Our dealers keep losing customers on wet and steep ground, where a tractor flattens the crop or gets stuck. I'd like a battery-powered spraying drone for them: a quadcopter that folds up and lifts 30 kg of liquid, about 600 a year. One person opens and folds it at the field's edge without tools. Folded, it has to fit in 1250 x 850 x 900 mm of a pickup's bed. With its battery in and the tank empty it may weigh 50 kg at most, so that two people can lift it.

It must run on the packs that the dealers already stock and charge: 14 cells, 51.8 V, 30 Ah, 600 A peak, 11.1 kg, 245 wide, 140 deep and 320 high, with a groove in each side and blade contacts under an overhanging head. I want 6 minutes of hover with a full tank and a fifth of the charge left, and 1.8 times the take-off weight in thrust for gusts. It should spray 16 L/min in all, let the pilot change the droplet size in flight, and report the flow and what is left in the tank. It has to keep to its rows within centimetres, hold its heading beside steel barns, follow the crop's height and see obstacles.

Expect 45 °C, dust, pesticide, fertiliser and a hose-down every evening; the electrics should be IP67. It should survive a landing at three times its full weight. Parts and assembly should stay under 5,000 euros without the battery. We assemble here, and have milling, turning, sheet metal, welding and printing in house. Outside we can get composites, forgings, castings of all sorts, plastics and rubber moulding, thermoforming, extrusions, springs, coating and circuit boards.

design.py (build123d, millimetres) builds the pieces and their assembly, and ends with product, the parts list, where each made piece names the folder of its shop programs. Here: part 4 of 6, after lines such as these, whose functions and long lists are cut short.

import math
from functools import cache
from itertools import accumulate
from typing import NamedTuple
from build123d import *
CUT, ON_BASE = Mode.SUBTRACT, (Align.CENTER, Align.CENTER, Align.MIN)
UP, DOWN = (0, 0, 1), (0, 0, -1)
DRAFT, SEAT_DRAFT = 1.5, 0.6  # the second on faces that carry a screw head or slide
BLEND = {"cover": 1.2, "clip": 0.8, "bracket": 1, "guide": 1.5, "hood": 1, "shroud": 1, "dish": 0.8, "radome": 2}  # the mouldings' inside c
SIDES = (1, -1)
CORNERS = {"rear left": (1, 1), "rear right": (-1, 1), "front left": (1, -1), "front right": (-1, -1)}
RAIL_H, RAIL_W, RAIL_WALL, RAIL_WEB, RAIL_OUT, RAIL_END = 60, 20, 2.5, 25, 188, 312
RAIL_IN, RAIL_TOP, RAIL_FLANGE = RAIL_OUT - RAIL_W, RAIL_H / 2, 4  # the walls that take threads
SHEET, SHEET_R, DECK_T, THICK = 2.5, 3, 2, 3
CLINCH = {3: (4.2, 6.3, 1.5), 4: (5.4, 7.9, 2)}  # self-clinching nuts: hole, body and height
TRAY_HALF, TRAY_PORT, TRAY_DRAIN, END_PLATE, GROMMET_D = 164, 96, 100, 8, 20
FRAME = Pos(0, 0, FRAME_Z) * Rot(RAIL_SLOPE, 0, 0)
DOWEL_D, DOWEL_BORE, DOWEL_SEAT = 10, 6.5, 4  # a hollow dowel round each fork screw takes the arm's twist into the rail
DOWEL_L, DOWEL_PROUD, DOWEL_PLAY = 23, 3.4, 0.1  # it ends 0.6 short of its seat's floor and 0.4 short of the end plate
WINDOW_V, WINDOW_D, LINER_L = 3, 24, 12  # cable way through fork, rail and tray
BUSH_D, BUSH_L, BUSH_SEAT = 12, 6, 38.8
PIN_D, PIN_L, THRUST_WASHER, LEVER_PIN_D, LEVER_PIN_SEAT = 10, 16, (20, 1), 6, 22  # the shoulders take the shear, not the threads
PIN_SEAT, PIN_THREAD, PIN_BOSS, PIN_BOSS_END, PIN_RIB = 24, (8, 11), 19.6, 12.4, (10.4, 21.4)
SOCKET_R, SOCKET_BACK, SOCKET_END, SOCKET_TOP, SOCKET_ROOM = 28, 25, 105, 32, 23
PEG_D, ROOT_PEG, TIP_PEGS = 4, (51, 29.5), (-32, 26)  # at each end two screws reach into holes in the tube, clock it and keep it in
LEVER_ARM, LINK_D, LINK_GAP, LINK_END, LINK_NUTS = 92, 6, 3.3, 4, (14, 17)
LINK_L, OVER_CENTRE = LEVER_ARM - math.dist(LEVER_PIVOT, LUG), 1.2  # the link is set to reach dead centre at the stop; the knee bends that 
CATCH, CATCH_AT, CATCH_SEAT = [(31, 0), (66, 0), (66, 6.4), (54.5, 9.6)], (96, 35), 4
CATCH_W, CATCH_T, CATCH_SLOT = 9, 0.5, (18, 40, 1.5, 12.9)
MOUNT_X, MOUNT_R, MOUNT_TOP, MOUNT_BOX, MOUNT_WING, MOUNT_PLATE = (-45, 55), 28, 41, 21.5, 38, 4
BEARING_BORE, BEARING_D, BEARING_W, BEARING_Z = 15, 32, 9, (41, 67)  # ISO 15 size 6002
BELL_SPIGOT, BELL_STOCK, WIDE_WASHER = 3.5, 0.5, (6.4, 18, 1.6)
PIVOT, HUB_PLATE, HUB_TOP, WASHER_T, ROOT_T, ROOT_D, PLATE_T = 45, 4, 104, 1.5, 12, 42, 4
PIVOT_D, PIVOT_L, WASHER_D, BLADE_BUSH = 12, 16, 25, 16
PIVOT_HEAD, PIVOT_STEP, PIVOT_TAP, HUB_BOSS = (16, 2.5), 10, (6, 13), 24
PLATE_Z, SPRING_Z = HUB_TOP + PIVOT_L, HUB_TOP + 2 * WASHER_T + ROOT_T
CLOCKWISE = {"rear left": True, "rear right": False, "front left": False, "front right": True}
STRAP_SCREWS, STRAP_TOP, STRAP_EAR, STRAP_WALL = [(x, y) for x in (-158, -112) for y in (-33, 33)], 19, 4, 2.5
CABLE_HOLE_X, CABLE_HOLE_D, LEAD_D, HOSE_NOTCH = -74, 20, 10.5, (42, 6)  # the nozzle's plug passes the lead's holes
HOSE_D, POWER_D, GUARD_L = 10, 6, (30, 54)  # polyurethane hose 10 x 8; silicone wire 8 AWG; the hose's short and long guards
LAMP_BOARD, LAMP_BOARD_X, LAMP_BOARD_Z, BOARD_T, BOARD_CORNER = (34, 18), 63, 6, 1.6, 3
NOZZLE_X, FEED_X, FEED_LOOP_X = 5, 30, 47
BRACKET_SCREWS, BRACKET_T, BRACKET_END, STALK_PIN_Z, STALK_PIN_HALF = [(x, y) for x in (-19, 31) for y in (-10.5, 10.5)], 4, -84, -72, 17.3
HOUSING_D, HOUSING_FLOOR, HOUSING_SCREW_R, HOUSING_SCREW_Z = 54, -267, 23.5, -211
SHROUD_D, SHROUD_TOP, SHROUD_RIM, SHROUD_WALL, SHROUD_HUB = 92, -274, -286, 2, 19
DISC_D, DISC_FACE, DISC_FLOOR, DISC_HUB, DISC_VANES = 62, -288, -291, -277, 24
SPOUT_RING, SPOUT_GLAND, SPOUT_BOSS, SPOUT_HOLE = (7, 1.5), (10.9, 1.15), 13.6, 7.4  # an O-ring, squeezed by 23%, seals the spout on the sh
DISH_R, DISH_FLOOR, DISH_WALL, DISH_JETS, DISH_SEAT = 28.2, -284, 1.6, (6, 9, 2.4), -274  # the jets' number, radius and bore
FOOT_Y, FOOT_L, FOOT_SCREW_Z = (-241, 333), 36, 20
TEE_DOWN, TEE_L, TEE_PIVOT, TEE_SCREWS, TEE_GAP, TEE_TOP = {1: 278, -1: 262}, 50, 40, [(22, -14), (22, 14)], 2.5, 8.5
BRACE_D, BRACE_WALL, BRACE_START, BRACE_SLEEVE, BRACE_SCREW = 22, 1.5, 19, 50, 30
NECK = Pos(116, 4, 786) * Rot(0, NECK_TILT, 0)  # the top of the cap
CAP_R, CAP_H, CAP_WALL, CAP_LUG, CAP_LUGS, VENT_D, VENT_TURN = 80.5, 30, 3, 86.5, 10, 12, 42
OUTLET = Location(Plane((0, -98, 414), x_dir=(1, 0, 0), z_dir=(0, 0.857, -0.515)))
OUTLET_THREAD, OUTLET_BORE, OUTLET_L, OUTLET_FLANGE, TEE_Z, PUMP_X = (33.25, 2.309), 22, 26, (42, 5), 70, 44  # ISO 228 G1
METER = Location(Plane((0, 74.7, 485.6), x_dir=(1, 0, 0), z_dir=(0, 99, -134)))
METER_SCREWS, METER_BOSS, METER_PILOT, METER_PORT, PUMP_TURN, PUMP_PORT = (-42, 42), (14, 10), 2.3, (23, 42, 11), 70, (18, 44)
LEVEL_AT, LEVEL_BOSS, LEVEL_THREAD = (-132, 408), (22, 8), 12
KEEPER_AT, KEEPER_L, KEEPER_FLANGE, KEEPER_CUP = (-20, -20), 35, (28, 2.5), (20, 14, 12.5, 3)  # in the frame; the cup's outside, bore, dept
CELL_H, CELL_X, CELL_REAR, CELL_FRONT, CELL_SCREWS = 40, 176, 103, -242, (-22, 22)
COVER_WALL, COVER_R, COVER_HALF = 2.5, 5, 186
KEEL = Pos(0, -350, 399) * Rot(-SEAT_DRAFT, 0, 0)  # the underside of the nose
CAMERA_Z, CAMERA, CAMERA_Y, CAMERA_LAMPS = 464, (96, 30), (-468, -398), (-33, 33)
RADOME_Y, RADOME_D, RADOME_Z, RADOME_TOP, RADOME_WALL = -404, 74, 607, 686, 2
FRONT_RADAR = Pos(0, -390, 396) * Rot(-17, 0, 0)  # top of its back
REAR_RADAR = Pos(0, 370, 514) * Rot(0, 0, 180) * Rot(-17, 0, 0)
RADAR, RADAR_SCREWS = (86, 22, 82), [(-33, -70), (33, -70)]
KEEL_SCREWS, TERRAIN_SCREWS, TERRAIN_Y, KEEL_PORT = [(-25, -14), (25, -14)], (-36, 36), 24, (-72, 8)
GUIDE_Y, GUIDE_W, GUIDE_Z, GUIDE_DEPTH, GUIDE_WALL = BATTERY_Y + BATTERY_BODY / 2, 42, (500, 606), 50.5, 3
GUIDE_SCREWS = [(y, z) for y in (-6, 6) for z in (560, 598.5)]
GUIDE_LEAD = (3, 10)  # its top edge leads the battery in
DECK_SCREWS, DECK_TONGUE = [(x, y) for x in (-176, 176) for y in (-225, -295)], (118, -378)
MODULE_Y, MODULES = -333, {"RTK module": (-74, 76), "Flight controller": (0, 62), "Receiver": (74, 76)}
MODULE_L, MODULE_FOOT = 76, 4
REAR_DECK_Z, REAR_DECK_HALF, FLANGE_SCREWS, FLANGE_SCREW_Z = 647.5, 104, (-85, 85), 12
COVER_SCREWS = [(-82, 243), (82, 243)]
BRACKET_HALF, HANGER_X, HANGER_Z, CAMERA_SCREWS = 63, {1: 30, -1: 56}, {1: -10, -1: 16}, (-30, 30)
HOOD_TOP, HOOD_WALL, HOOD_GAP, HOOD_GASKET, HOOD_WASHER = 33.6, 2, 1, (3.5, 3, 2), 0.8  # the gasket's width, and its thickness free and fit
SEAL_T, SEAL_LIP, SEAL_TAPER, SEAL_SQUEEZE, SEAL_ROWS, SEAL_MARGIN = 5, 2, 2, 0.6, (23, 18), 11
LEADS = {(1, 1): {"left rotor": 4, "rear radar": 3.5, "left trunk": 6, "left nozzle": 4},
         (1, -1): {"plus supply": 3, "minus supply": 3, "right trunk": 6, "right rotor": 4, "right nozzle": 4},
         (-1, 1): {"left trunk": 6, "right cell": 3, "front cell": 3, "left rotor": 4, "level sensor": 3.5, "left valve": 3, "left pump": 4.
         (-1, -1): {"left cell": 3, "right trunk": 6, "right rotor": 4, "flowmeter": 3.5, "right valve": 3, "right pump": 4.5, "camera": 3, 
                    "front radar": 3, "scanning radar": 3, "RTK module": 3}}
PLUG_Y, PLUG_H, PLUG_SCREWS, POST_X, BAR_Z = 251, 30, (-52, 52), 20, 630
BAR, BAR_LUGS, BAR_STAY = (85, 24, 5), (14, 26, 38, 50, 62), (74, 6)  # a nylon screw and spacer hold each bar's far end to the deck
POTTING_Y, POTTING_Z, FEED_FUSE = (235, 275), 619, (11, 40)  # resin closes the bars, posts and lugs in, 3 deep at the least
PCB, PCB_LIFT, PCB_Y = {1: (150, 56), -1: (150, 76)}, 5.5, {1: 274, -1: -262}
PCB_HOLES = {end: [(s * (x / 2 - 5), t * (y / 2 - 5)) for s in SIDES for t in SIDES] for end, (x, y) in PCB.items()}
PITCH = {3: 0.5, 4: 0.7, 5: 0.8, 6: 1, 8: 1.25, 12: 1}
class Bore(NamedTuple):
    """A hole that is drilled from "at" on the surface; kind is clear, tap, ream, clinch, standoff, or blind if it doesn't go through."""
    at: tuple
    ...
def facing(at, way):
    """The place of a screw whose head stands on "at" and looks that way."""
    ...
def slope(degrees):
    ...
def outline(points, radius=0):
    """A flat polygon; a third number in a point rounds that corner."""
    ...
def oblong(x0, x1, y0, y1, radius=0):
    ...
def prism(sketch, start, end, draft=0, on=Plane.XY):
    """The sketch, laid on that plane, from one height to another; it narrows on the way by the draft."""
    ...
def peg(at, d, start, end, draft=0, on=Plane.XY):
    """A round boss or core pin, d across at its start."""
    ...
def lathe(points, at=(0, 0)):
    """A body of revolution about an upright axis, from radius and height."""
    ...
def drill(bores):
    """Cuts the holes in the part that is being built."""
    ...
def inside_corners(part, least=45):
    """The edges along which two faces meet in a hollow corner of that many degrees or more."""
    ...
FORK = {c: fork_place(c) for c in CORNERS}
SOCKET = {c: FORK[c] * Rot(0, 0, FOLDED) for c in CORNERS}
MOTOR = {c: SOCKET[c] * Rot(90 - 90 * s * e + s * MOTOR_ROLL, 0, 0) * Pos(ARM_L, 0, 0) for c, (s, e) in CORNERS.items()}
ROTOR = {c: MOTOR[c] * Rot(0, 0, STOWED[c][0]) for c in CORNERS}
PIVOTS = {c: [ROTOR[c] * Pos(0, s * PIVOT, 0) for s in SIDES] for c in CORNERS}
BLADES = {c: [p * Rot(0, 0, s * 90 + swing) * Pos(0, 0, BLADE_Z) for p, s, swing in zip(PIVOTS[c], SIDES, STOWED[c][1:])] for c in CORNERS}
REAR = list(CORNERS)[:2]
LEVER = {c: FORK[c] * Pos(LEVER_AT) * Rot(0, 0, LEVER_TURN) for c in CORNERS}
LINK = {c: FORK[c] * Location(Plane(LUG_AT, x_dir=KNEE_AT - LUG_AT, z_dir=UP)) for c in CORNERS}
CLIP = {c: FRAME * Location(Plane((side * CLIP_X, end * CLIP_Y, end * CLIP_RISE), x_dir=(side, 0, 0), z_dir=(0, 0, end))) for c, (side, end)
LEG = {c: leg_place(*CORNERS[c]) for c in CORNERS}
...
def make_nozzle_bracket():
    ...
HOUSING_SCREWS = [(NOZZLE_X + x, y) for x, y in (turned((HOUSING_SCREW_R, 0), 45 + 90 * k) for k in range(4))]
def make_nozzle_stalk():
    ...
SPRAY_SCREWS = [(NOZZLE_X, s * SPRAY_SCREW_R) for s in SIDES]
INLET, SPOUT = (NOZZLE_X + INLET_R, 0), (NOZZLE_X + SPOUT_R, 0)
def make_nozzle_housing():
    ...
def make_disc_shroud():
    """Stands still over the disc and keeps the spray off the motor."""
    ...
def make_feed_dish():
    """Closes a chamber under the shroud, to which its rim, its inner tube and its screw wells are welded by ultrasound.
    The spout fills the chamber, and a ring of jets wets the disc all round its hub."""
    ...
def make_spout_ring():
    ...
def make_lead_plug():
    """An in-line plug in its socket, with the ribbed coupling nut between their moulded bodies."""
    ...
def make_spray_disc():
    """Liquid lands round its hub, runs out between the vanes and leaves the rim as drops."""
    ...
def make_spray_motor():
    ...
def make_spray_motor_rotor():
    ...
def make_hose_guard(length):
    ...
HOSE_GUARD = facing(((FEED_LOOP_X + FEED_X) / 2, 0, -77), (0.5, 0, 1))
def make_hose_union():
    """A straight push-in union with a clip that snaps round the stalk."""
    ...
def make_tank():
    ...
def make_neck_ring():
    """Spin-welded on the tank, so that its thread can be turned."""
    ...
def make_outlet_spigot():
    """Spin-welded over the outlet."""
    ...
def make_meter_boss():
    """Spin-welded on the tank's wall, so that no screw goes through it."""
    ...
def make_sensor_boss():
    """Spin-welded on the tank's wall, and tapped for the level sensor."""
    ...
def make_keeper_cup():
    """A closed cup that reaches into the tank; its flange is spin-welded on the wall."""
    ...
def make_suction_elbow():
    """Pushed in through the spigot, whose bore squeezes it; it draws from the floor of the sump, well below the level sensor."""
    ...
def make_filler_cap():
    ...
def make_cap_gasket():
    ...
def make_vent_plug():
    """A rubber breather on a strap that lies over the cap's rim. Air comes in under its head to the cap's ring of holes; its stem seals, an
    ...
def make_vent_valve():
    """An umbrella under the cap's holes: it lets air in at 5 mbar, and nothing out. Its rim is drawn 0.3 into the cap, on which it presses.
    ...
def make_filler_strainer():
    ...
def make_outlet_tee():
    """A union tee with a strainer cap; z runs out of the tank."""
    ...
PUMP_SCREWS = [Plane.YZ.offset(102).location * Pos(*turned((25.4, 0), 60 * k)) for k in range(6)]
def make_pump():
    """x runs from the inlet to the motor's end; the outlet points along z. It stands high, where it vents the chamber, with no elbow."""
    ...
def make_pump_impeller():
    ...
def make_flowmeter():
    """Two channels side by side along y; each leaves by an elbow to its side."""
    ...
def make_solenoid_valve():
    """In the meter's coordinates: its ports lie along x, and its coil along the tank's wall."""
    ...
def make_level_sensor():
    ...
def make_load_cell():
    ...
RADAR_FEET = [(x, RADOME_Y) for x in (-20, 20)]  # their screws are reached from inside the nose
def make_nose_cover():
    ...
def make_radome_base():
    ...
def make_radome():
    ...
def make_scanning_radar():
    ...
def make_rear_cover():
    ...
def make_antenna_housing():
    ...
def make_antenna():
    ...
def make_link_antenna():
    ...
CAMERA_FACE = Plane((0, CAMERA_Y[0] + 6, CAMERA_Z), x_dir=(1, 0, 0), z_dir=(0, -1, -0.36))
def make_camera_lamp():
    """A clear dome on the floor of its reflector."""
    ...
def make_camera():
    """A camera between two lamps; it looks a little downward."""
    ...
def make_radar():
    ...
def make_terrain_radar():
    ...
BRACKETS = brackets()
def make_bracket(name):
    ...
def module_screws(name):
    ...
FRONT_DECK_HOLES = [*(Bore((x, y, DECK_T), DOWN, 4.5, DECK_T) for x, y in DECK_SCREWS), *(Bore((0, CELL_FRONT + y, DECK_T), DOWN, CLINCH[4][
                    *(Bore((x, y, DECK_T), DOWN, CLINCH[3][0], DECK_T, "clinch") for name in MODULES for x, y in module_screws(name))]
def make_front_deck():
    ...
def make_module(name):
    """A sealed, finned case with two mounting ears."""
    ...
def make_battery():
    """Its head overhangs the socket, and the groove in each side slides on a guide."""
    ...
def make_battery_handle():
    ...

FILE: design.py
def make_battery_socket():
    """Blade contacts above, two terminal posts below the deck."""
    z = REAR_DECK_Z
    with BuildPart() as socket:
        add(prism(oblong(-42, 42, PLUG_Y - 15, PLUG_Y + 15, 3), z, z + PLUG_H - 0.5))
        add(prism(oblong(-60, 60, PLUG_Y - 9, PLUG_Y + 9, 6), z, z + 4))
        add(prism(oblong(-33.5, 33.5, PLUG_Y - 6.5, PLUG_Y + 6.5), z + PLUG_H - 1, z + PLUG_H + 11))
        add(prism(oblong(-15, 15, PLUG_Y + 4, PLUG_Y + 7), z + PLUG_H + 2, z + PLUG_H + 6), mode=CUT)  # the pawl of the battery's latch drops in here
        add([peg((s * POST_X, PLUG_Y), 20, z, z - 6) for s in SIDES])
        add([peg((x, PLUG_Y), 4.5, z, z + 4) for x in PLUG_SCREWS], mode=CUT)
        add([Pos(s * POST_X, PLUG_Y) * contact_blank() for s in SIDES], mode=CUT)
    return socket.part


def contact_blank():
    with BuildPart() as contact:
        add([peg((0, 0), 15, BAR_Z + BAR[2], REAR_DECK_Z + 6), peg((0, 0), 18, REAR_DECK_Z + 3, REAR_DECK_Z + 6)])
        add(prism(oblong(-12, 12, -2, 2), REAR_DECK_Z + 5, REAR_DECK_Z + PLUG_H + 12))
    return contact.part


def make_socket_contact():
    return contact_blank() - peg((0, 0), 6, BAR_Z, REAR_DECK_Z + 2)


BAR_HOLES = [Bore((0, 0, BAR[2]), DOWN, 6.6, BAR[2]), *(Bore((BAR_STAY[0], s * BAR_STAY[1], BAR[2]), DOWN, 4.5, BAR[2]) for s in SIDES), *(Bore((x, 0, BAR[2]), DOWN, 5, BAR[2], "tap") for x in BAR_LUGS)]


def bar_outline():
    return oblong(-10, BAR[0] - 4, -BAR[1] / 2, BAR[1] / 2, 4)


def make_bus_bar():
    with BuildPart() as bar:
        extrude(bar_outline(), BAR[2])
        drill(BAR_HOLES)
    return bar.part

def make_bar_potting():
    """Cast in a silicone mould that closes round the leads, once the lugs are tight. It bonds to the deck and to the socket's bosses, and so shuts the deck's holes from below."""
    under, top = REAR_DECK_Z - SHEET, BAR_Z + BAR[2]
    with BuildPart() as resin:
        add(prism(oblong(-REAR_DECK_HALF - 0.5, REAR_DECK_HALF + 0.5, *POTTING_Y, 4), under, POTTING_Z, 3))
        with Locations(*BARS):
            add(prism(bar_outline(), 0, BAR[2]), mode=CUT)
            add([peg((0, 0), 10.5, 0, -3.3), peg((0, 0), 15, 0, under - BAR_Z), peg((0, 0), 20, REAR_DECK_Z - 6 - BAR_Z, REAR_DECK_Z - BAR_Z)], mode=CUT)
        add([stay * shape for stay in BAR_STAYS for shape in (peg((0, 0), 7, 0, -4), peg((0, 0), 8, 0, under - BAR_Z))], mode=CUT)
        for place in TERMINALS:
            barrel, lead = (7, POWER_D) if place in ARM_TERMINALS else (4, 3)
            add([place * shape for shape in (make_ring_terminal(barrel), peg((0, 0), 10, -1, 3.8), peg((0, barrel / 2), lead, -19, -30, on=Plane.XZ))], mode=CUT)
        add([peg(p, 8, under, top + 5) for p in [*COVER_SCREWS, *((x, PLUG_Y) for x in PLUG_SCREWS)]], mode=CUT)  # plugs keep the resin off these nuts
    return resin.part


def make_feed_fuse():
    r, half = FEED_FUSE[0] / 2, FEED_FUSE[1] / 2
    side = [(1.5, half), (3, half), (r - 1, half - 6), (r - 1, 4), (r, 4)]
    return lathe([*side, *((x, -z) for x, z in reversed(side))])


def guide_room():
    (z0, z1), w, grow = GUIDE_Z, GUIDE_WALL, GUIDE_DEPTH * slope(1)
    return prism(oblong(w - GUIDE_W / 2 - grow, GUIDE_W / 2 - w + grow, z0 + w - grow, z1 - w + grow, 2.5), GUIDE_DEPTH, w, 1, Plane.YZ)


def guide_lead_in():
    (lead, rise), top = GUIDE_LEAD, GUIDE_Z[1] + GUIDE_DEPTH * slope(1)
    return prism(outline([(GUIDE_DEPTH + lead, top - 2 * rise), (GUIDE_DEPTH + lead, top + rise), (GUIDE_DEPTH - 2 * lead, top + rise)]), -40, 40, on=Plane.XZ)


def make_battery_guide():
    """A tub on the rail; its rim runs in the battery's groove and its top carries the battery."""
    (z0, z1), grow = GUIDE_Z, GUIDE_DEPTH * slope(1)
    with BuildPart() as guide:
        add(prism(oblong(-GUIDE_W / 2 - grow, GUIDE_W / 2 + grow, z0 - grow, z1 + grow, 5), GUIDE_DEPTH, 0, 1, Plane.YZ))
        add([guide_room(), guide_lead_in()], mode=CUT)
        add([prism(oblong(-GUIDE_W / 2 + 1, GUIDE_W / 2 - 1, z - 1.25, z + 1.25), 1, GUIDE_DEPTH - 4, SEAT_DRAFT, Plane.YZ) for z in (522, 546, 570, 591)])
        fillet([e for e in inside_corners(guide.part) if abs((e % 0.5).X) > 0.9], BLEND["guide"] + 0.5)
        fillet(inside_corners(guide.part), BLEND["guide"])
        fillet(guide.edges().group_by(Axis.X)[0], GUIDE_WALL)
        add([peg(p, 7.8, GUIDE_WALL, GUIDE_WALL + 2, -3, Plane.YZ) for p in GUIDE_SCREWS], mode=CUT)  # the screws' heads seat clear of the blends
        add([peg(p, 4.5, 0, GUIDE_WALL, on=Plane.YZ) for p in GUIDE_SCREWS], mode=CUT)
    return guide.part


def make_board(end):
    with BuildPart() as board:
        with BuildSketch():
            RectangleRounded(*PCB[end], BOARD_CORNER)
            with Locations(*PCB_HOLES[end]):
                Circle(1.6, mode=CUT)
        extrude(amount=BOARD_T)
    return board.part


def round_board(end, margin, ends=0):
    x, y = (size / 2 + margin for size in PCB[end])
    return outline([(-x - ends, -y), (x + ends, -y), (x + ends, y), (-x - ends, y)], BOARD_CORNER + margin)


HOOD_RIM, HOOD_ROOF = HOOD_GASKET[2] - PCB_LIFT, HOOD_TOP - HOOD_WALL
SEAL_X = {end: x / 2 + HOOD_GAP + HOOD_WALL for end, (x, _) in PCB.items()}
SEAL_HALF = {end: y / 2 - SEAL_MARGIN for end, (_, y) in PCB.items()}  # of the window; the plate reaches behind its lips
HOOD_ENDS = HOOD_WALL + SEAL_T + SEAL_LIP - HOOD_GASKET[0]


def seal_corners(end, grow=0):
    half = SEAL_HALF[end] + SEAL_LIP + grow
    return [(-half - SEAL_TAPER, HOOD_RIM), (half + SEAL_TAPER, HOOD_RIM), (half, HOOD_ROOF + grow, 2 + grow), (-half, HOOD_ROOF + grow, 2 + grow)]


def seal_holes(end, side):
    """y and z of each lead: evenly spread, in two rows."""
    leads = LEADS[end, side]
    web = (2 * SEAL_HALF[end] - sum(leads.values())) / (len(leads) + 1)
    edges = accumulate((d + web for d in leads.values()), initial=web)
    return {name: (round(SEAL_HALF[end] - edge - d / 2, 1), SEAL_ROWS[n % 2]) for n, ((name, d), edge) in enumerate(zip(leads.items(), edges))}


def lead_seal_outline(end, side):
    with BuildSketch() as flat:
        add(outline(seal_corners(end, SEAL_SQUEEZE)))
        for name, at in seal_holes(end, side).items():
            with Locations(at):
                Circle(LEADS[end, side][name] / 2, mode=CUT)
    return flat.sketch


def make_lead_seal(end, side):
    """The leads are drawn through it before their contacts go into the plugs; the hood's tapered pocket squeezes it round them."""
    with BuildPart() as seal:
        extrude(lead_seal_outline(end, side), SEAL_T)
    return seal.part


def seal_place(end, side):
    return BOARDS[end] * Plane.YZ.offset(side * (SEAL_X[end] + SEAL_T / 2) - SEAL_T / 2).location


def hood_room(end):
    """The room over the board, and in each end the pocket of a lead seal between two windows."""
    x, half = SEAL_X[end], SEAL_HALF[end]
    window = outline([(-half - SEAL_TAPER, HOOD_RIM), (half + SEAL_TAPER, HOOD_RIM), (half, HOOD_ROOF - SEAL_LIP, 2), (-half, HOOD_ROOF - SEAL_LIP, 2)])
    with BuildPart() as room:
        add(prism(round_board(end, HOOD_GAP), HOOD_RIM, HOOD_ROOF, 1))
        fillet(room.edges().group_by(Axis.Z)[-1], BLEND["hood"])
        for s in SIDES:
            slot = prism(oblong(s * x, s * (x + SEAL_T), -60, 60), HOOD_RIM, HOOD_TOP, SEAT_DRAFT)
            add([slot & prism(outline(seal_corners(end)), -100, 100, on=Plane.YZ), prism(window, s * (x - 5), s * (x + 20), on=Plane.YZ)])
    return room.part


def make_hood(end):
    """Its four pillars stand on the board, and so set the gasket's squeeze."""
    reach, half = SEAL_X[end] + SEAL_T + SEAL_LIP, SEAL_HALF[end] + SEAL_LIP + SEAL_TAPER + HOOD_WALL
    with BuildPart() as hood:
        add(prism(round_board(end, HOOD_GAP + HOOD_WALL), HOOD_RIM, HOOD_TOP, 1))
        add(prism(oblong(-reach, reach, -half, half, 2), HOOD_RIM, HOOD_TOP, SEAT_DRAFT))
        add(prism(round_board(end, HOOD_GAP + HOOD_GASKET[0], HOOD_ENDS), HOOD_RIM, HOOD_RIM + HOOD_WALL, 1))
        fillet([e for e in inside_corners(hood.part) if abs((e % 0.5).Z) > 0.9], BLEND["hood"] + 0.2)
        fillet(inside_corners(hood.part), BLEND["hood"])
        add(hood_room(end), mode=CUT)
        add([peg(p, 7.2, HOOD_ROOF, BOARD_T, SEAT_DRAFT) for p in PCB_HOLES[end]])
        add([peg(p, 4, BOARD_T, HOOD_TOP, SEAT_DRAFT) for p in PCB_HOLES[end]], mode=CUT)
    return hood.part


def make_hood_gasket(end):
    with BuildPart() as gasket:
        with BuildSketch(Plane.XY.offset(-PCB_LIFT)):
            add(round_board(end, HOOD_GAP + HOOD_GASKET[0], HOOD_ENDS))
            add(round_board(end, HOOD_GAP - 0.5), mode=CUT)
        extrude(amount=HOOD_GASKET[1])
    return gasket.part


# Standard parts

def make_screw(d, length, head):
    """head: the outline of the head as radius and height, from the shank outward and up."""
    top, key = head[-1][1], {3: 2, 4: 2.5, 5: 3, 6: 4, 8: 5}[d]
    with BuildPart() as screw:
        add(lathe([(0, -length), (d / 2 - 0.4, -length), (d / 2, 0.4 - length), *head, (0, top)]))
        with BuildSketch(Plane.XY.offset(top)):
            RegularPolygon(key / 2, 6, major_radius=False)
        extrude(amount=-0.4 * d, mode=CUT)
    return screw.part


def cap_screw(d, length):
    r = {3: 2.75, 4: 3.5, 5: 4.25, 6: 5}[d]
    return make_screw(d, length, [(d / 2, 0), (r, 0), (r, d - 0.3), (r - 0.3, d)])


def button_screw(d, length):
    r = d * (0.95 if d < 6 else 0.875)
    return make_screw(d, length, [(d / 2, 0), (r, 0), (r, 0.08 * d), (0.75 * d, 0.36 * d), (0.4 * d, 0.55 * d)])


def flange_screw(d, length):
    return make_screw(d, length, [(d / 2, 0), (1.13 * d, 0), (1.13 * d, 0.2 * d), (0.83 * d, 0.2 * d), (0.7 * d, 0.42 * d), (0.4 * d, 0.55 * d)])


def sunk_screw(d, length):
    return make_screw(d, length, [(d / 2, -0.62 * d), (1.12 * d, 0)])


def set_screw(d, length):
    return make_screw(d, length, [(d / 2, 0)])


def tapping_screw(length):
    with BuildPart() as screw:
        add(lathe([(0, -length), (0.3, -length), (1.45, 2.3 - length), (1.45, 0), (2.75, 0), (2.75, 1.3), (1.8, 2.4), (0, 2.4)]))
        with Locations((0, 0, 2.4)):
            Box(2.8, 0.6, 2.4, mode=CUT)
            Box(0.6, 2.8, 2.4, mode=CUT)
    return screw.part


def shoulder_screw(d, length, thread, reach, head, height):
    """The shoulder ends at z = 0."""
    with BuildPart() as screw:
        add(lathe([(0, -reach), (thread / 2 - 0.5, -reach), (thread / 2, 0.5 - reach), (thread / 2, 0), (d / 2 - 0.02, 0), (d / 2 - 0.02, length), (head / 2, length),
                   (head / 2, length + height - 0.6), (head / 2 - 0.6, length + height), (0, length + height)]))
        with BuildSketch(Plane.XY.offset(length + height)):
            RegularPolygon(d / 4, 6, major_radius=False)
        extrude(amount=-0.6 * height, mode=CUT)
    return screw.part


def ring(bore, outside, height):
    return lathe([(bore / 2, 0), (outside / 2, 0), (outside / 2, height), (bore / 2, height)])


def hexagon(bore, flats, height):
    with BuildPart() as nut:
        with BuildSketch():
            RegularPolygon(flats / 2, 6, major_radius=False)
            Circle(bore / 2, mode=CUT)
        extrude(amount=height)
    return nut.part


def make_lock_nut(d):
    flats, body, height = {4: (7, 3.2, 5), 8: (13, 6.8, 9.2)}[d]
    with BuildPart() as nut:
        add(hexagon(d, flats, body))
        add(lathe([(d / 2, body), (0.47 * flats, body), (0.4 * flats, height), (d / 2, height)]))
    return nut.part


def make_grommet():
    r, bore = GROMMET_D / 2, GROMMET_D / 2 - 2
    return lathe([(bore, 1.5), (r + 2, 1.5), (r + 2, 0), (r, 0), (r, -SHEET), (r + 1, -SHEET), (r, -SHEET - 1.5), (bore, -SHEET - 1.5)])


def make_disc_spring():
    """DIN 2093 C 25 as fitted; it is 1.6 high when free."""
    r, top = PIVOT_D / 2 + 0.1, PLATE_Z - SPRING_Z
    return lathe([(WASHER_D / 2, 0), (WASHER_D / 2, 0.7), (r, top), (r, top - 0.7)])


def make_clinch_nut(d):
    shank, body, height = CLINCH[d]
    return lathe([(d / 2, -0.9), (shank / 2, -0.9), (shank / 2, 0), (body / 2, 0), (body / 2, height), (d / 2, height)])


def make_liner():
    """It reaches through the rail's wall, so that no lead bears on metal."""
    r = WINDOW_D / 2
    return lathe([(r - 1.1, -LINER_L, 0.9), (r, -LINER_L), (r, 0), (r + 1.5, 0), (r + 1.5, 1), (r - 1.1, 1, 0.9)])


def make_fork_dowel():
    """Ground 0.03 over: tight in the rail's reamed hole, and free in the fork's seat."""
    r, bore = DOWEL_D / 2 + 0.015, DOWEL_BORE / 2
    return lathe([(bore, 0), (r - 0.3, 0), (r, 0.3), (r, DOWEL_L - 0.3), (r - 0.3, DOWEL_L), (bore, DOWEL_L)])


def make_fold_bush():
    return lathe([(5, 1 - BUSH_L), (BUSH_D / 2, 1 - BUSH_L), (BUSH_D / 2, 0), (9, 0), (9, 1), (5, 1)])


def make_ring_terminal(barrel):
    with BuildPart() as lug:
        add([ring(5.3, 10, 1), prism(oblong(-3, 3, 4, 12), 0, 1), peg((0, barrel / 2), barrel, -11, -20, on=Plane.XZ)])
    return lug.part


def copies(piece, places):
    return [place * piece for place in places]


def each(places, *local):
    """Those places within each of the given ones."""
    return [p * q for p in (places.values() if isinstance(places, dict) else places) for q in local]


def heads(bores, lift=0):
    """A screw in each of those holes, its head that far above the mouth."""
    return [facing(Vector(b.at) - Vector(b.along) * lift, -Vector(b.along)) for b in bores]


HERE, FLIP = Location(), Rot(180, 0, 0)
NOZZLES = [MOTOR[c] for c in REAR]
FOLD_PINS = {c: [FORK[c] * turn * Pos(0, 0, PIN_SEAT) for turn in (HERE, FLIP)[::s * e]] for c, (s, e) in CORNERS.items()}  # the upper one first
BLADE_PINS = sum(PIVOTS.values(), [])
NOZZLE_PLUG, FUSE_HOLDER = Pos(*NOZZLE_AXIS, -125), facing((-4, 282, 636), (-1, 0, 0))
RAIL_GUARDS = [facing((s * 179, 174, 521), (0, 1, 0.36)) for s in SIDES]
PUMP_GUARDS = [facing((s * 42.5, 22, 428.5), (-s * 1.2, 1, 1)) for s in SIDES]
# The leads are laid before the hoods are shut. Those of the tank and its load cells end in these plugs; radars, camera and modules have sockets of their own.
LEAD_PLUGS = {**{name: facing((x, -173, 412), (0, 0.08, -1)) for name, x in (("level sensor", 130), ("left valve", 100), ("right valve", -100), ("flowmeter", -86))},
              **{f"{hand} pump": facing((s * 130, -114, 357), (0, 1, -0.17)) for hand, s in zip(("left", "right"), SIDES)},
              **{f"{hand} cell": FRAME * facing((s * 40, y, 20), (-s, 0, 0)) for hand, s, y in (("left", 1, -234), ("right", -1, -245), ("front", -1, -256))}}
SHEETS = {"Rear tray": (FRAME, tray_holes(1)), "Front tray": (FRAME, tray_holes(-1)), "Front deck": (FRONT_DECK, FRONT_DECK_HOLES),
          "Rear deck": (HERE, BRACKETS["deck"][3]), "Nose bracket": (HERE, BRACKETS["nose"][3])}
# Each self-clinching nut: its sheet, and its place on the face away from the screw.
CLINCHED = {name: [(sheet, place * facing(Vector(b.at) + Vector(b.along) * b.depth, b.along)) for sheet, (place, holes) in SHEETS.items()
                   for b in holes if b.kind == "clinch" and b.d == CLINCH[d][0]] for name, d in (("Clinch nut", 4), ("Small clinch nut", 3))}

if __name__ == "__main__":
    m4x8, m4x10, m4x12, m3x8 = button_screw(4, 8), button_screw(4, 10), cap_screw(4, 12), button_screw(3, 8)
    assembly = Compound(children=[
        FRAME * Pos(RAIL_IN + RAIL_W / 2, 0, 0) * make_rail(1),  # Left rail-1
        FRAME * Pos(-RAIL_IN - RAIL_W / 2, 0, 0) * make_rail(-1),  # Right rail-1
        FRAME * make_tray(1),  # Rear tray-1
        FRAME * make_tray(-1),  # Front tray-1
        *copies(make_end_plate(1), END_PLATES),  # Rear end plate
        *copies(make_end_plate(-1), END_PLATES),  # Front end plate
        *copies(make_grommet(), GROMMETS),  # Grommet
        *copies(make_clinch_nut(4), [place for _, place in CLINCHED["Clinch nut"]]),  # Clinch nut
        *copies(make_clinch_nut(3), [place for _, place in CLINCHED["Small clinch nut"]]),  # Small clinch nut
        *copies(make_hinge_fork(), FORK.values()),  # Hinge fork
        *copies(make_liner(), LINERS),  # Cable liner
        *copies(make_fork_dowel(), each(FORK, *heads(DOWEL_SEATS, -DOWEL_PROUD))),  # Fork dowel
        *copies(sunk_screw(6, 40), each(FORK, *heads(FORK_HOLES[4:8]))),  # Fork screw
        *copies(make_fold_bush(), each(FORK, *heads(FORK_HOLES[:2]))),  # Fold bush
        *copies(shoulder_screw(PIN_D, PIN_L, *PIN_THREAD, 16, 7), sum(FOLD_PINS.values(), [])),  # Fold pin
        *copies(ring(PIN_D + 0.2, *THRUST_WASHER), each(FORK, Pos(0, 0, SOCKET_TOP), FLIP * Pos(0, 0, SOCKET_TOP))),  # Thrust washer
        *copies(make_arm_socket(), SOCKET.values()),  # Arm socket
        *copies(button_screw(PEG_D, 6), each(SOCKET, *heads(SOCKET_HOLES[4:6]))),  # Socket peg screw
        *copies(make_stop_pad(), each(SOCKET, *STOP_PADS)),  # Stop pad
        *copies(cap_screw(5, 16), each(SOCKET, *heads(SOCKET_HOLES[:2]))),  # Socket screw
        *copies(make_lever_catch(), each(SOCKET, Pos(CATCH_AT[0], 0, 0))),  # Lever catch
        *copies(m4x8, each(SOCKET, Pos(*CATCH_AT, CATCH_SEAT + CATCH_T))),  # Catch screw
        *copies(make_latch_lever(), LEVER.values()),  # Latch lever
        *copies(shoulder_screw(LEVER_PIN_D, 12, 5, 6, 10, 4.5), each(LEVER, Pos(0, 0, LEVER_PIN_SEAT), FLIP * Pos(0, 0, LEVER_PIN_SEAT))),  # Lever pin
        *copies(make_latch_link(), LINK.values()),  # Latch link
        *copies(make_barrel("lug"), LINK.values()),  # Lug barrel
        *copies(make_barrel("knee"), each(LINK, Pos(LINK_L, 0, 0))),  # Knee barrel
        *copies(hexagon(LINK_D, 10, 3), each(LINK, *(Pos(LINK_L - x, 0, 0) * Rot(0, -90, 0) * Rot(0, 0, 30) for x in LINK_NUTS))),  # Link nut
        *copies(set_screw(4, 6), each(LINK, Pos(LINK_L, 0, LINK_D / 2 + 6))),  # Link screw
        *copies(make_arm_clip(), CLIP.values()),  # Arm clip
        *copies(make_clip_pad(), CLIP.values()),  # Clip pad
        *copies(m4x8, [place for c in CORNERS for place in clip_screws(c)]),  # Clip screw
        *copies(make_arm_tube(1), [MOTOR["rear left"], MOTOR["front left"]]),  # Left arm tube
        *copies(make_arm_tube(-1), [MOTOR["rear right"], MOTOR["front right"]]),  # Right arm tube
        *copies(make_motor_mount(), MOTOR.values()),  # Motor mount
        *copies(cap_screw(4, 14), each(MOTOR, *heads(MOUNT_HOLES[5:8]))),  # Mount screw
        *copies(button_screw(PEG_D, 5), each(MOTOR, *heads(MOUNT_HOLES[-4:-2]))),  # Mount peg screw
        *copies(make_mount_cap(), MOTOR.values()),  # Mount cap
        *copies(make_motor_base(), MOTOR.values()),  # Motor base
        *copies(m4x12, each(MOTOR, *heads(BASE_HOLES, MOUNT_PLATE))),  # Motor screw
        *copies(ring(20.4, BEARING_D, BEARING_W), each(MOTOR, *(Pos(0, 0, z) for z in BEARING_Z))),  # Bearing outer ring
        *copies(ring(BEARING_BORE, 20.3, BEARING_W), each(MOTOR, *(Pos(0, 0, z) for z in BEARING_Z))),  # Bearing inner ring
        *copies(make_spacer("outer"), each(MOTOR, Pos(0, 0, BEARING_Z[0] + BEARING_W))),  # Outer spacer
        *copies(make_spacer("inner"), each(MOTOR, Pos(0, 0, BEARING_Z[0] + BEARING_W))),  # Inner spacer
        *copies(make_stator(), MOTOR.values()),  # Stator
        *copies(make_magnet_ring(), ROTOR.values()),  # Magnet ring
        *copies(make_motor_bell(), ROTOR.values()),  # Motor bell
        *copies(make_rotor_shaft(), ROTOR.values()),  # Rotor shaft
        *copies(ring(*WIDE_WASHER), each(ROTOR, Pos(0, 0, BEARING_Z[0]) * FLIP)),  # Shaft washer
        *copies(button_screw(6, 12), each(ROTOR, Pos(0, 0, BEARING_Z[0] - WIDE_WASHER[2]) * FLIP)),  # Shaft screw
        *copies(make_propeller_hub(), ROTOR.values()),  # Propeller hub
        *copies(m4x12, each(ROTOR, *heads(BELL_HOLES[1:], HUB_PLATE))),  # Hub screw
        *copies(make_right_hand_blade(), [p for c in CORNERS if CLOCKWISE[c] for p in BLADES[c]]),  # Clockwise blade
        *copies(make_left_hand_blade(), [p for c in CORNERS if not CLOCKWISE[c] for p in BLADES[c]]),  # Anticlockwise blade
        *copies(make_right_hand_core(), [p for c in CORNERS if CLOCKWISE[c] for p in BLADES[c]]),  # Clockwise blade core
        *copies(make_left_hand_core(), [p for c in CORNERS if not CLOCKWISE[c] for p in BLADES[c]]),  # Anticlockwise blade core
        *copies(make_blade_bush(), sum(BLADES.values(), [])),  # Blade bush
        *copies(make_blade_tang(), sum(BLADES.values(), [])),  # Blade tang
        *copies(make_blade_pin(), BLADE_PINS),  # Blade pin
        *copies(ring(PIVOT_D + 0.2, WASHER_D, WASHER_T), each(BLADE_PINS, Pos(0, 0, HUB_TOP), Pos(0, 0, SPRING_Z - WASHER_T))),  # Blade washer
        *copies(make_clamp_plate(), each(ROTOR, Pos(0, 0, PLATE_Z))),  # Clamp plate
        *copies(make_disc_spring(), each(BLADE_PINS, Pos(0, 0, SPRING_Z))),  # Blade spring
        *copies(flange_screw(PIVOT_TAP[0], 10), each(BLADE_PINS, Pos(0, 0, PLATE_Z + PLATE_T))),  # Blade screw
        *copies(make_speed_controller(), MOTOR.values()),  # Speed controller
        *copies(make_controller_seal(), each(MOTOR, Pos(CABLE_HOLE_X, 0, 0))),  # Controller seal
        *copies(make_controller_lug(), each(MOTOR, *ESC_LUGS)),  # Controller lug
        *copies(m4x8, each(MOTOR, *heads(ESC_HOLES[:2], 1))),  # Lug screw
        *copies(make_controller_lid(), MOTOR.values()),  # Controller lid
        *copies(cap_screw(3, 8), each(MOTOR, *heads(ESC_HOLES[2:4], 3))),  # Lid screw
        *copies(make_controller_strap(), MOTOR.values()),  # Controller strap
        *copies(cap_screw(4, 16), each(MOTOR, *(facing((*p, STRAP_TOP - STRAP_EAR), DOWN) for p in STRAP_SCREWS))),  # Strap screw
        *copies(make_lamp_lens(), MOTOR.values()),  # Lamp lens
        *copies(make_lamp_board(), each(MOTOR, Location(Plane.YZ) * Pos(0, LAMP_BOARD_Z, LAMP_BOARD_X))),  # Lamp board
        *copies(lathe([(1.5, 0), (2, 0), (2, -4), (1.5, -4)]), each(MOTOR, *heads(LENS_HOLES, -0.3))),  # Lens insert
        *copies(sunk_screw(3, 8), each(MOTOR, *heads(MOUNT_HOLES[-2:]))),  # Lens screw
        *copies(make_nozzle_bracket(), NOZZLES),  # Nozzle bracket
        *copies(make_lead_plug(), each(NOZZLES, NOZZLE_PLUG)),  # Nozzle plug

        *copies(cap_screw(4, 8), each(NOZZLES, *heads(MOUNT_HOLES[11:15], BRACKET_T))),  # Bracket screw
        *copies(make_nozzle_stalk(), NOZZLES),  # Nozzle stalk
        *copies(button_screw(4, 40), each(NOZZLES, *heads(BRACKET_HOLES, 0.02))),  # Stalk screw
        *copies(make_nozzle_housing(), NOZZLES),  # Nozzle housing
        *copies(tapping_screw(13), each(NOZZLES, *(Pos(*p, HOUSING_SCREW_Z) for p in HOUSING_SCREWS))),  # Housing screw
        *copies(make_spray_motor(), NOZZLES),  # Spray motor
        *copies(make_spray_motor_rotor(), NOZZLES),  # Spray motor rotor
        *copies(make_spout_ring(), each(NOZZLES, Pos(*SPOUT, SHROUD_TOP + SPOUT_GLAND[1] / 2))),  # Spout ring
        *copies(make_disc_shroud(), NOZZLES),  # Disc shroud
        *copies(make_feed_dish(), NOZZLES),  # Feed dish
        *copies(button_screw(3, 12), each(NOZZLES, *(facing((*p, DISH_SEAT), DOWN) for p in SPRAY_SCREWS))),  # Spray motor screw
        *copies(make_spray_disc(), NOZZLES),  # Spray disc
        *copies(button_screw(3, 12), each(NOZZLES, facing((*NOZZLE_AXIS, DISC_FLOOR), DOWN))),  # Disc screw
        *copies(make_hose_union(), NOZZLES),  # Hose union
        *copies(make_hose_guard(GUARD_L[0]), each(NOZZLES, HOSE_GUARD) + PUMP_GUARDS),  # Hose guard
        *copies(make_hose_guard(GUARD_L[1]), RAIL_GUARDS),  # Long hose guard
        LEG["rear left"] * make_leg_socket("rear left"),  # Rear left leg socket-1
        LEG["rear right"] * make_leg_socket("rear right"),  # Rear right leg socket-1
        LEG["front left"] * make_leg_socket("front left"),  # Front left leg socket-1
        LEG["front right"] * make_leg_socket("front right"),  # Front right leg socket-1
        *copies(button_screw(5, 10), [FRAME * Pos(*p, SHEET - RAIL_TOP) for s, e in CORNERS.values() for p in leg_screw_points(s, e)]),  # Leg screw
        *copies(cap_screw(4, 16), [LEG[c] * p for c in CORNERS for p in heads(leg_socket_holes(c)[4::2], 0.1)]),  # Leg clamp screw
        *copies(make_skid(), SKID.values()),  # Skid
        *copies(make_foot(), FEET),  # Foot
        *copies(button_screw(4, 16), each(FEET, *heads(FOOT_HOLES))),  # Foot screw
        *copies(make_tee_clamp(), TEE.values()),  # Tee clamp
        *copies(button_screw(4, 22), each(TEE, *(Pos(*p, TEE_TOP) for p in TEE_HOLES))),  # Tee screw
        *copies(make_brace_end(), BRACE_END.values()),  # Brace end
        *copies(button_screw(4, 35), each(BRACE_END, *heads(BRACE_END_HOLES[1:]))),  # Brace screw
        BRACE_END["rear left"] * Pos(BRACE_END["rear left"].position.X, 0, 0) * make_brace(1),  # Rear brace-1
        BRACE_END["front left"] * Pos(BRACE_END["front left"].position.X, 0, 0) * make_brace(-1),  # Front brace-1
        *copies(make_lock_nut(4), each(TEE, *(facing((*p, -TEE_TOP), DOWN) for p in TEE_HOLES)) + each(BRACE_END, facing((BRACE_SCREW, 0, -13.5), DOWN))
                + each(FEET, facing((0, 5, FOOT_SCREW_Z), (0, 1, 0))) + each(NOZZLES, facing((NOZZLE_X, STALK_PIN_HALF + 0.02, STALK_PIN_Z), (0, 1, 0)))
                + each(ANTENNAS, Pos(0, 0, -COVER_WALL) * FLIP)),  # Lock nut
        *copies(make_load_cell(), CELLS),  # Load cell
        *copies(m4x8, each(CELLS, *(Pos(0, y, 4) for y in CELL_SCREWS))),  # Cell screw
        HERE * make_tank(),  # Tank-1
        NECK * make_neck_ring(),  # Neck ring-1
        NECK * make_filler_strainer(),  # Filler strainer-1
        NECK * Rot(0, 0, VENT_TURN - 180 / CAP_LUGS) * make_filler_cap(),  # Filler cap-1
        NECK * make_cap_gasket(),  # Cap gasket-1
        NECK * Rot(0, 0, VENT_TURN) * make_vent_plug(),  # Vent plug-1
        NECK * make_vent_valve(),  # Vent valve-1
        OUTLET * make_outlet_spigot(),  # Outlet spigot-1
        OUTLET * make_outlet_tee(),  # Outlet tee-1
        *copies(make_pump(), PUMPS),  # Pump
        *copies(cap_screw(3, 6), each(PUMPS, *PUMP_SCREWS)),  # Pump screw
        *copies(make_pump_impeller(), PUMPS),  # Pump impeller
        *copies(make_meter_boss(), METER_FEET),  # Meter boss
        METER * make_flowmeter(),  # Flowmeter-1
        *copies(make_solenoid_valve(), VALVES),  # Solenoid valve
        *copies(tapping_screw(9.5), each(METER_FEET, Pos(0, 0, METER_BOSS[1] + 3))),  # Meter screw
        LEVEL * make_sensor_boss(),  # Sensor boss-1
        LEVEL * Pos(0, 0, LEVEL_BOSS[1]) * make_level_sensor(),  # Level sensor-1
        OUTLET * make_suction_elbow(),  # Suction elbow-1
        *copies(make_keeper_cup(), KEEPERS),  # Keeper cup
        *copies(button_screw(6, KEEPER_L), [FRAME * facing((s * RAIL_OUT, *KEEPER_AT), (s, 0, 0)) for s in SIDES]),  # Keeper screw
        *copies(make_battery_guide(), GUIDES),  # Battery guide
        *copies(m4x8, each(GUIDES, *(facing((GUIDE_WALL, *p), (1, 0, 0)) for p in GUIDE_SCREWS))),  # Guide screw
        HERE * make_battery(),  # Battery-1
        HERE * make_battery_handle(),  # Battery handle-1
        HERE * make_bracket("deck"),  # Rear deck-1
        *copies(m4x8, heads(BRACKETS["deck"][3][:4], SHEET)),  # Rear deck screw
        HERE * make_battery_socket(),  # Battery socket-1
        *copies(make_socket_contact(), [Pos(s * POST_X, PLUG_Y) for s in SIDES]),  # Socket contact
        *copies(m4x10, [Pos(x, PLUG_Y, REAR_DECK_Z + 4) for x in PLUG_SCREWS]),  # Battery socket screw
        *copies(make_bus_bar(), BARS),  # Bus bar
        *copies(button_screw(6, 12), each(BARS, FLIP)),  # Bar screw
        *copies(ring(4.3, 8, REAR_DECK_Z - SHEET - CLINCH[4][2] - BAR_Z - BAR[2]), each(BAR_STAYS, Pos(0, 0, BAR[2]))),  # Bar spacer
        *copies(cap_screw(4, 16), each(BAR_STAYS, FLIP)),  # Bar stay screw
        *copies(make_ring_terminal(7), ARM_TERMINALS),  # Ring terminal
        FUSE_HOLDER * make_feed_fuse(),  # Feed fuse-1
        *copies(make_ring_terminal(4), TERMINALS[::len(BAR_LUGS)]),  # Feed terminal
        *copies(button_screw(5, 6), each(TERMINALS, Pos(0, 0, 1))),  # Terminal screw
        HERE * make_bar_potting(),  # Bar potting-1
        BOARDS[1] * make_board(1),  # Power board-1
        BOARDS[-1] * make_board(-1),  # Spray board-1
        BOARDS[1] * make_hood_gasket(1),  # Power hood gasket-1
        BOARDS[-1] * make_hood_gasket(-1),  # Spray hood gasket-1
        BOARDS[1] * make_hood(1),  # Power hood-1
        BOARDS[-1] * make_hood(-1),  # Spray hood-1
        seal_place(1, 1) * make_lead_seal(1, 1),  # Left power seal-1
        seal_place(1, -1) * make_lead_seal(1, -1),  # Right power seal-1
        seal_place(-1, 1) * make_lead_seal(-1, 1),  # Left spray seal-1
        seal_place(-1, -1) * make_lead_seal(-1, -1),  # Right spray seal-1
        *copies(make_lead_plug(), LEAD_PLUGS.values()),  # Lead plug
        *copies(ring(3, CLINCH[3][0], PCB_LIFT + SHEET), each(BOARD_POSTS, Pos(0, 0, -PCB_LIFT - SHEET))),  # Board standoff
        *copies(ring(3.2, 7, HOOD_WASHER), each(BOARD_POSTS, Pos(0, 0, HOOD_TOP))),  # Hood washer
        *copies(cap_screw(3, 40), each(BOARD_POSTS, Pos(0, 0, HOOD_TOP + HOOD_WASHER))),  # Board screw
        FRONT_DECK * make_front_deck(),  # Front deck-1
        *copies(m4x8, [FRAME * Pos(*p, RAIL_TOP + DECK_T) for p in DECK_SCREWS]),  # Front deck screw
        FRONT_DECK * Pos(0, 0, DECK_T) * make_module("RTK module"),  # RTK module-1
        FRONT_DECK * Pos(0, 0, DECK_T) * make_module("Flight controller"),  # Flight controller-1
        FRONT_DECK * Pos(0, 0, DECK_T) * make_module("Receiver"),  # Receiver-1
        *copies(m3x8, [FRAME * Pos(*p, RAIL_TOP + DECK_T + MODULE_FOOT) for name in MODULES for p in module_screws(name)]),  # Module screw
        HERE * make_bracket("nose"),  # Nose bracket-1
        HERE * make_bracket("front radar"),  # Front radar bracket-1
        HERE * make_bracket("rear radar"),  # Rear radar bracket-1
        *copies(m4x8, [FRAME * facing((s * HANGER_X[e], e * (RAIL_END + THICK), HANGER_Z[e]), (0, e, 0)) for e in SIDES for s in SIDES]),  # Hanger screw
        HERE * make_camera(),  # Camera-1
        *copies(make_camera_lamp(), [CAMERA_FACE.location * Pos(x, 0) for x in CAMERA_LAMPS]),  # Camera lamp
        *copies(m4x10, [facing((x, CAMERA_Y[1] + THICK, CAMERA_Z), (0, 1, 0)) for x in CAMERA_SCREWS]),  # Camera screw
        HERE * make_nose_cover(),  # Nose cover-1
        *copies(make_link_antenna(), LINK_ANTENNAS),  # Link antenna
        HERE * make_radome_base(),  # Radome base-1
        HERE * make_scanning_radar(),  # Scanning radar-1
        *copies(m3x8, [facing((*p, RADOME_Z - 1), DOWN) for p in RADAR_FEET]),  # Scanning radar screw
        HERE * make_radome(),  # Radome-1
        *copies(make_radar(), [FRONT_RADAR, REAR_RADAR]),  # Obstacle radar
        *copies(sunk_screw(3, 25), each([FRONT_RADAR, REAR_RADAR], *(facing((x, -RADAR[1], z), (0, -1, 0)) for x, z in RADAR_SCREWS))),  # Radar screw
        KEEL * make_terrain_radar(),  # Terrain radar-1
        *copies(button_screw(4, 12), [*(KEEL * Pos(*p, -THICK) * FLIP for p in KEEL_SCREWS), *(KEEL * Pos(x, TERRAIN_Y, -3) * FLIP for x in TERRAIN_SCREWS)]),  # Keel screw
        HERE * make_rear_cover(),  # Rear cover-1
        *copies(m4x8, [Pos(*p, REAR_DECK_Z + COVER_WALL) for p in COVER_SCREWS]),  # Cover screw
        *copies(make_antenna(), ANTENNAS),  # Antenna
        *copies(make_antenna_housing(), ANTENNAS),  # Antenna housing
    ])

    BLACK, NYLON, SHELL = "#262626 paint", "#222222 plastic", "#8b93a4 plastic"

    def made(name, material, finish, **more):
        return {name: {"folder": name.lower().replace(" ", "_"), "material": material, "finish": finish, **more}}

    def bought(name, what, material=None, finish=None, grams=None, threads=None, **more):
        given = {"bought": what, "material": material, "finish": finish, "grams": grams, "threads": threads, **more}
        return {name: {key: value for key, value in given.items() if value}}

    def thread(male, d, start, end, pitch=None):
        return {"male": male, "d": d, "pitch": pitch or PITCH[d], "from": list(start), "to": list(end)}

    def tapped(bores):
        return [thread(False, b.d, b.at, Vector(b.at) + Vector(b.along) * b.depth, b.pitch) for b in bores if b.kind == "tap"]

    CASTING, FILLED, FOLDING = "aluminium A380", "PA6-GF30", "aluminium 5052-H32"
    PUMP_UNIT, SPRAY_UNIT = "impeller pump with brushless motor and driver, 60 V 150 W, 10 L/min at 2.5 bar, G1 inlet, 10 mm push-in outlet", "sealed brushless spray motor 3640, 60 V 120 W, 12000 rpm, with driver"
    MOTOR_UNIT, PACK = "frameless outrunner motor 11121, 92 KV, 65 V 145 A, 8.5 N m at 45 C, wound stator impregnated with epoxy, and magnet ring", "lithium battery 14S 30 Ah 51.8 V, 600 A peak, with protection board, thermistor, main switch and latch"
    SOCKET_UNIT, LEVEL_UNIT = "blade battery socket 65 V, 300 A continuous and 600 A for 30 s, with M6 posts and latch keeper", "tank-empty sensor M12 x 1 with sealing washer, 5 V"
    G1, pitch = OUTLET_THREAD
    PLUG_UNIT, CAMERA_UNIT = "moulded M8 in-line plug and socket, keyed and screw-locked, 4 poles, 63 V 4 A, IP67", "1080p Ethernet camera with two lamps 12 V 10 W, IP67"
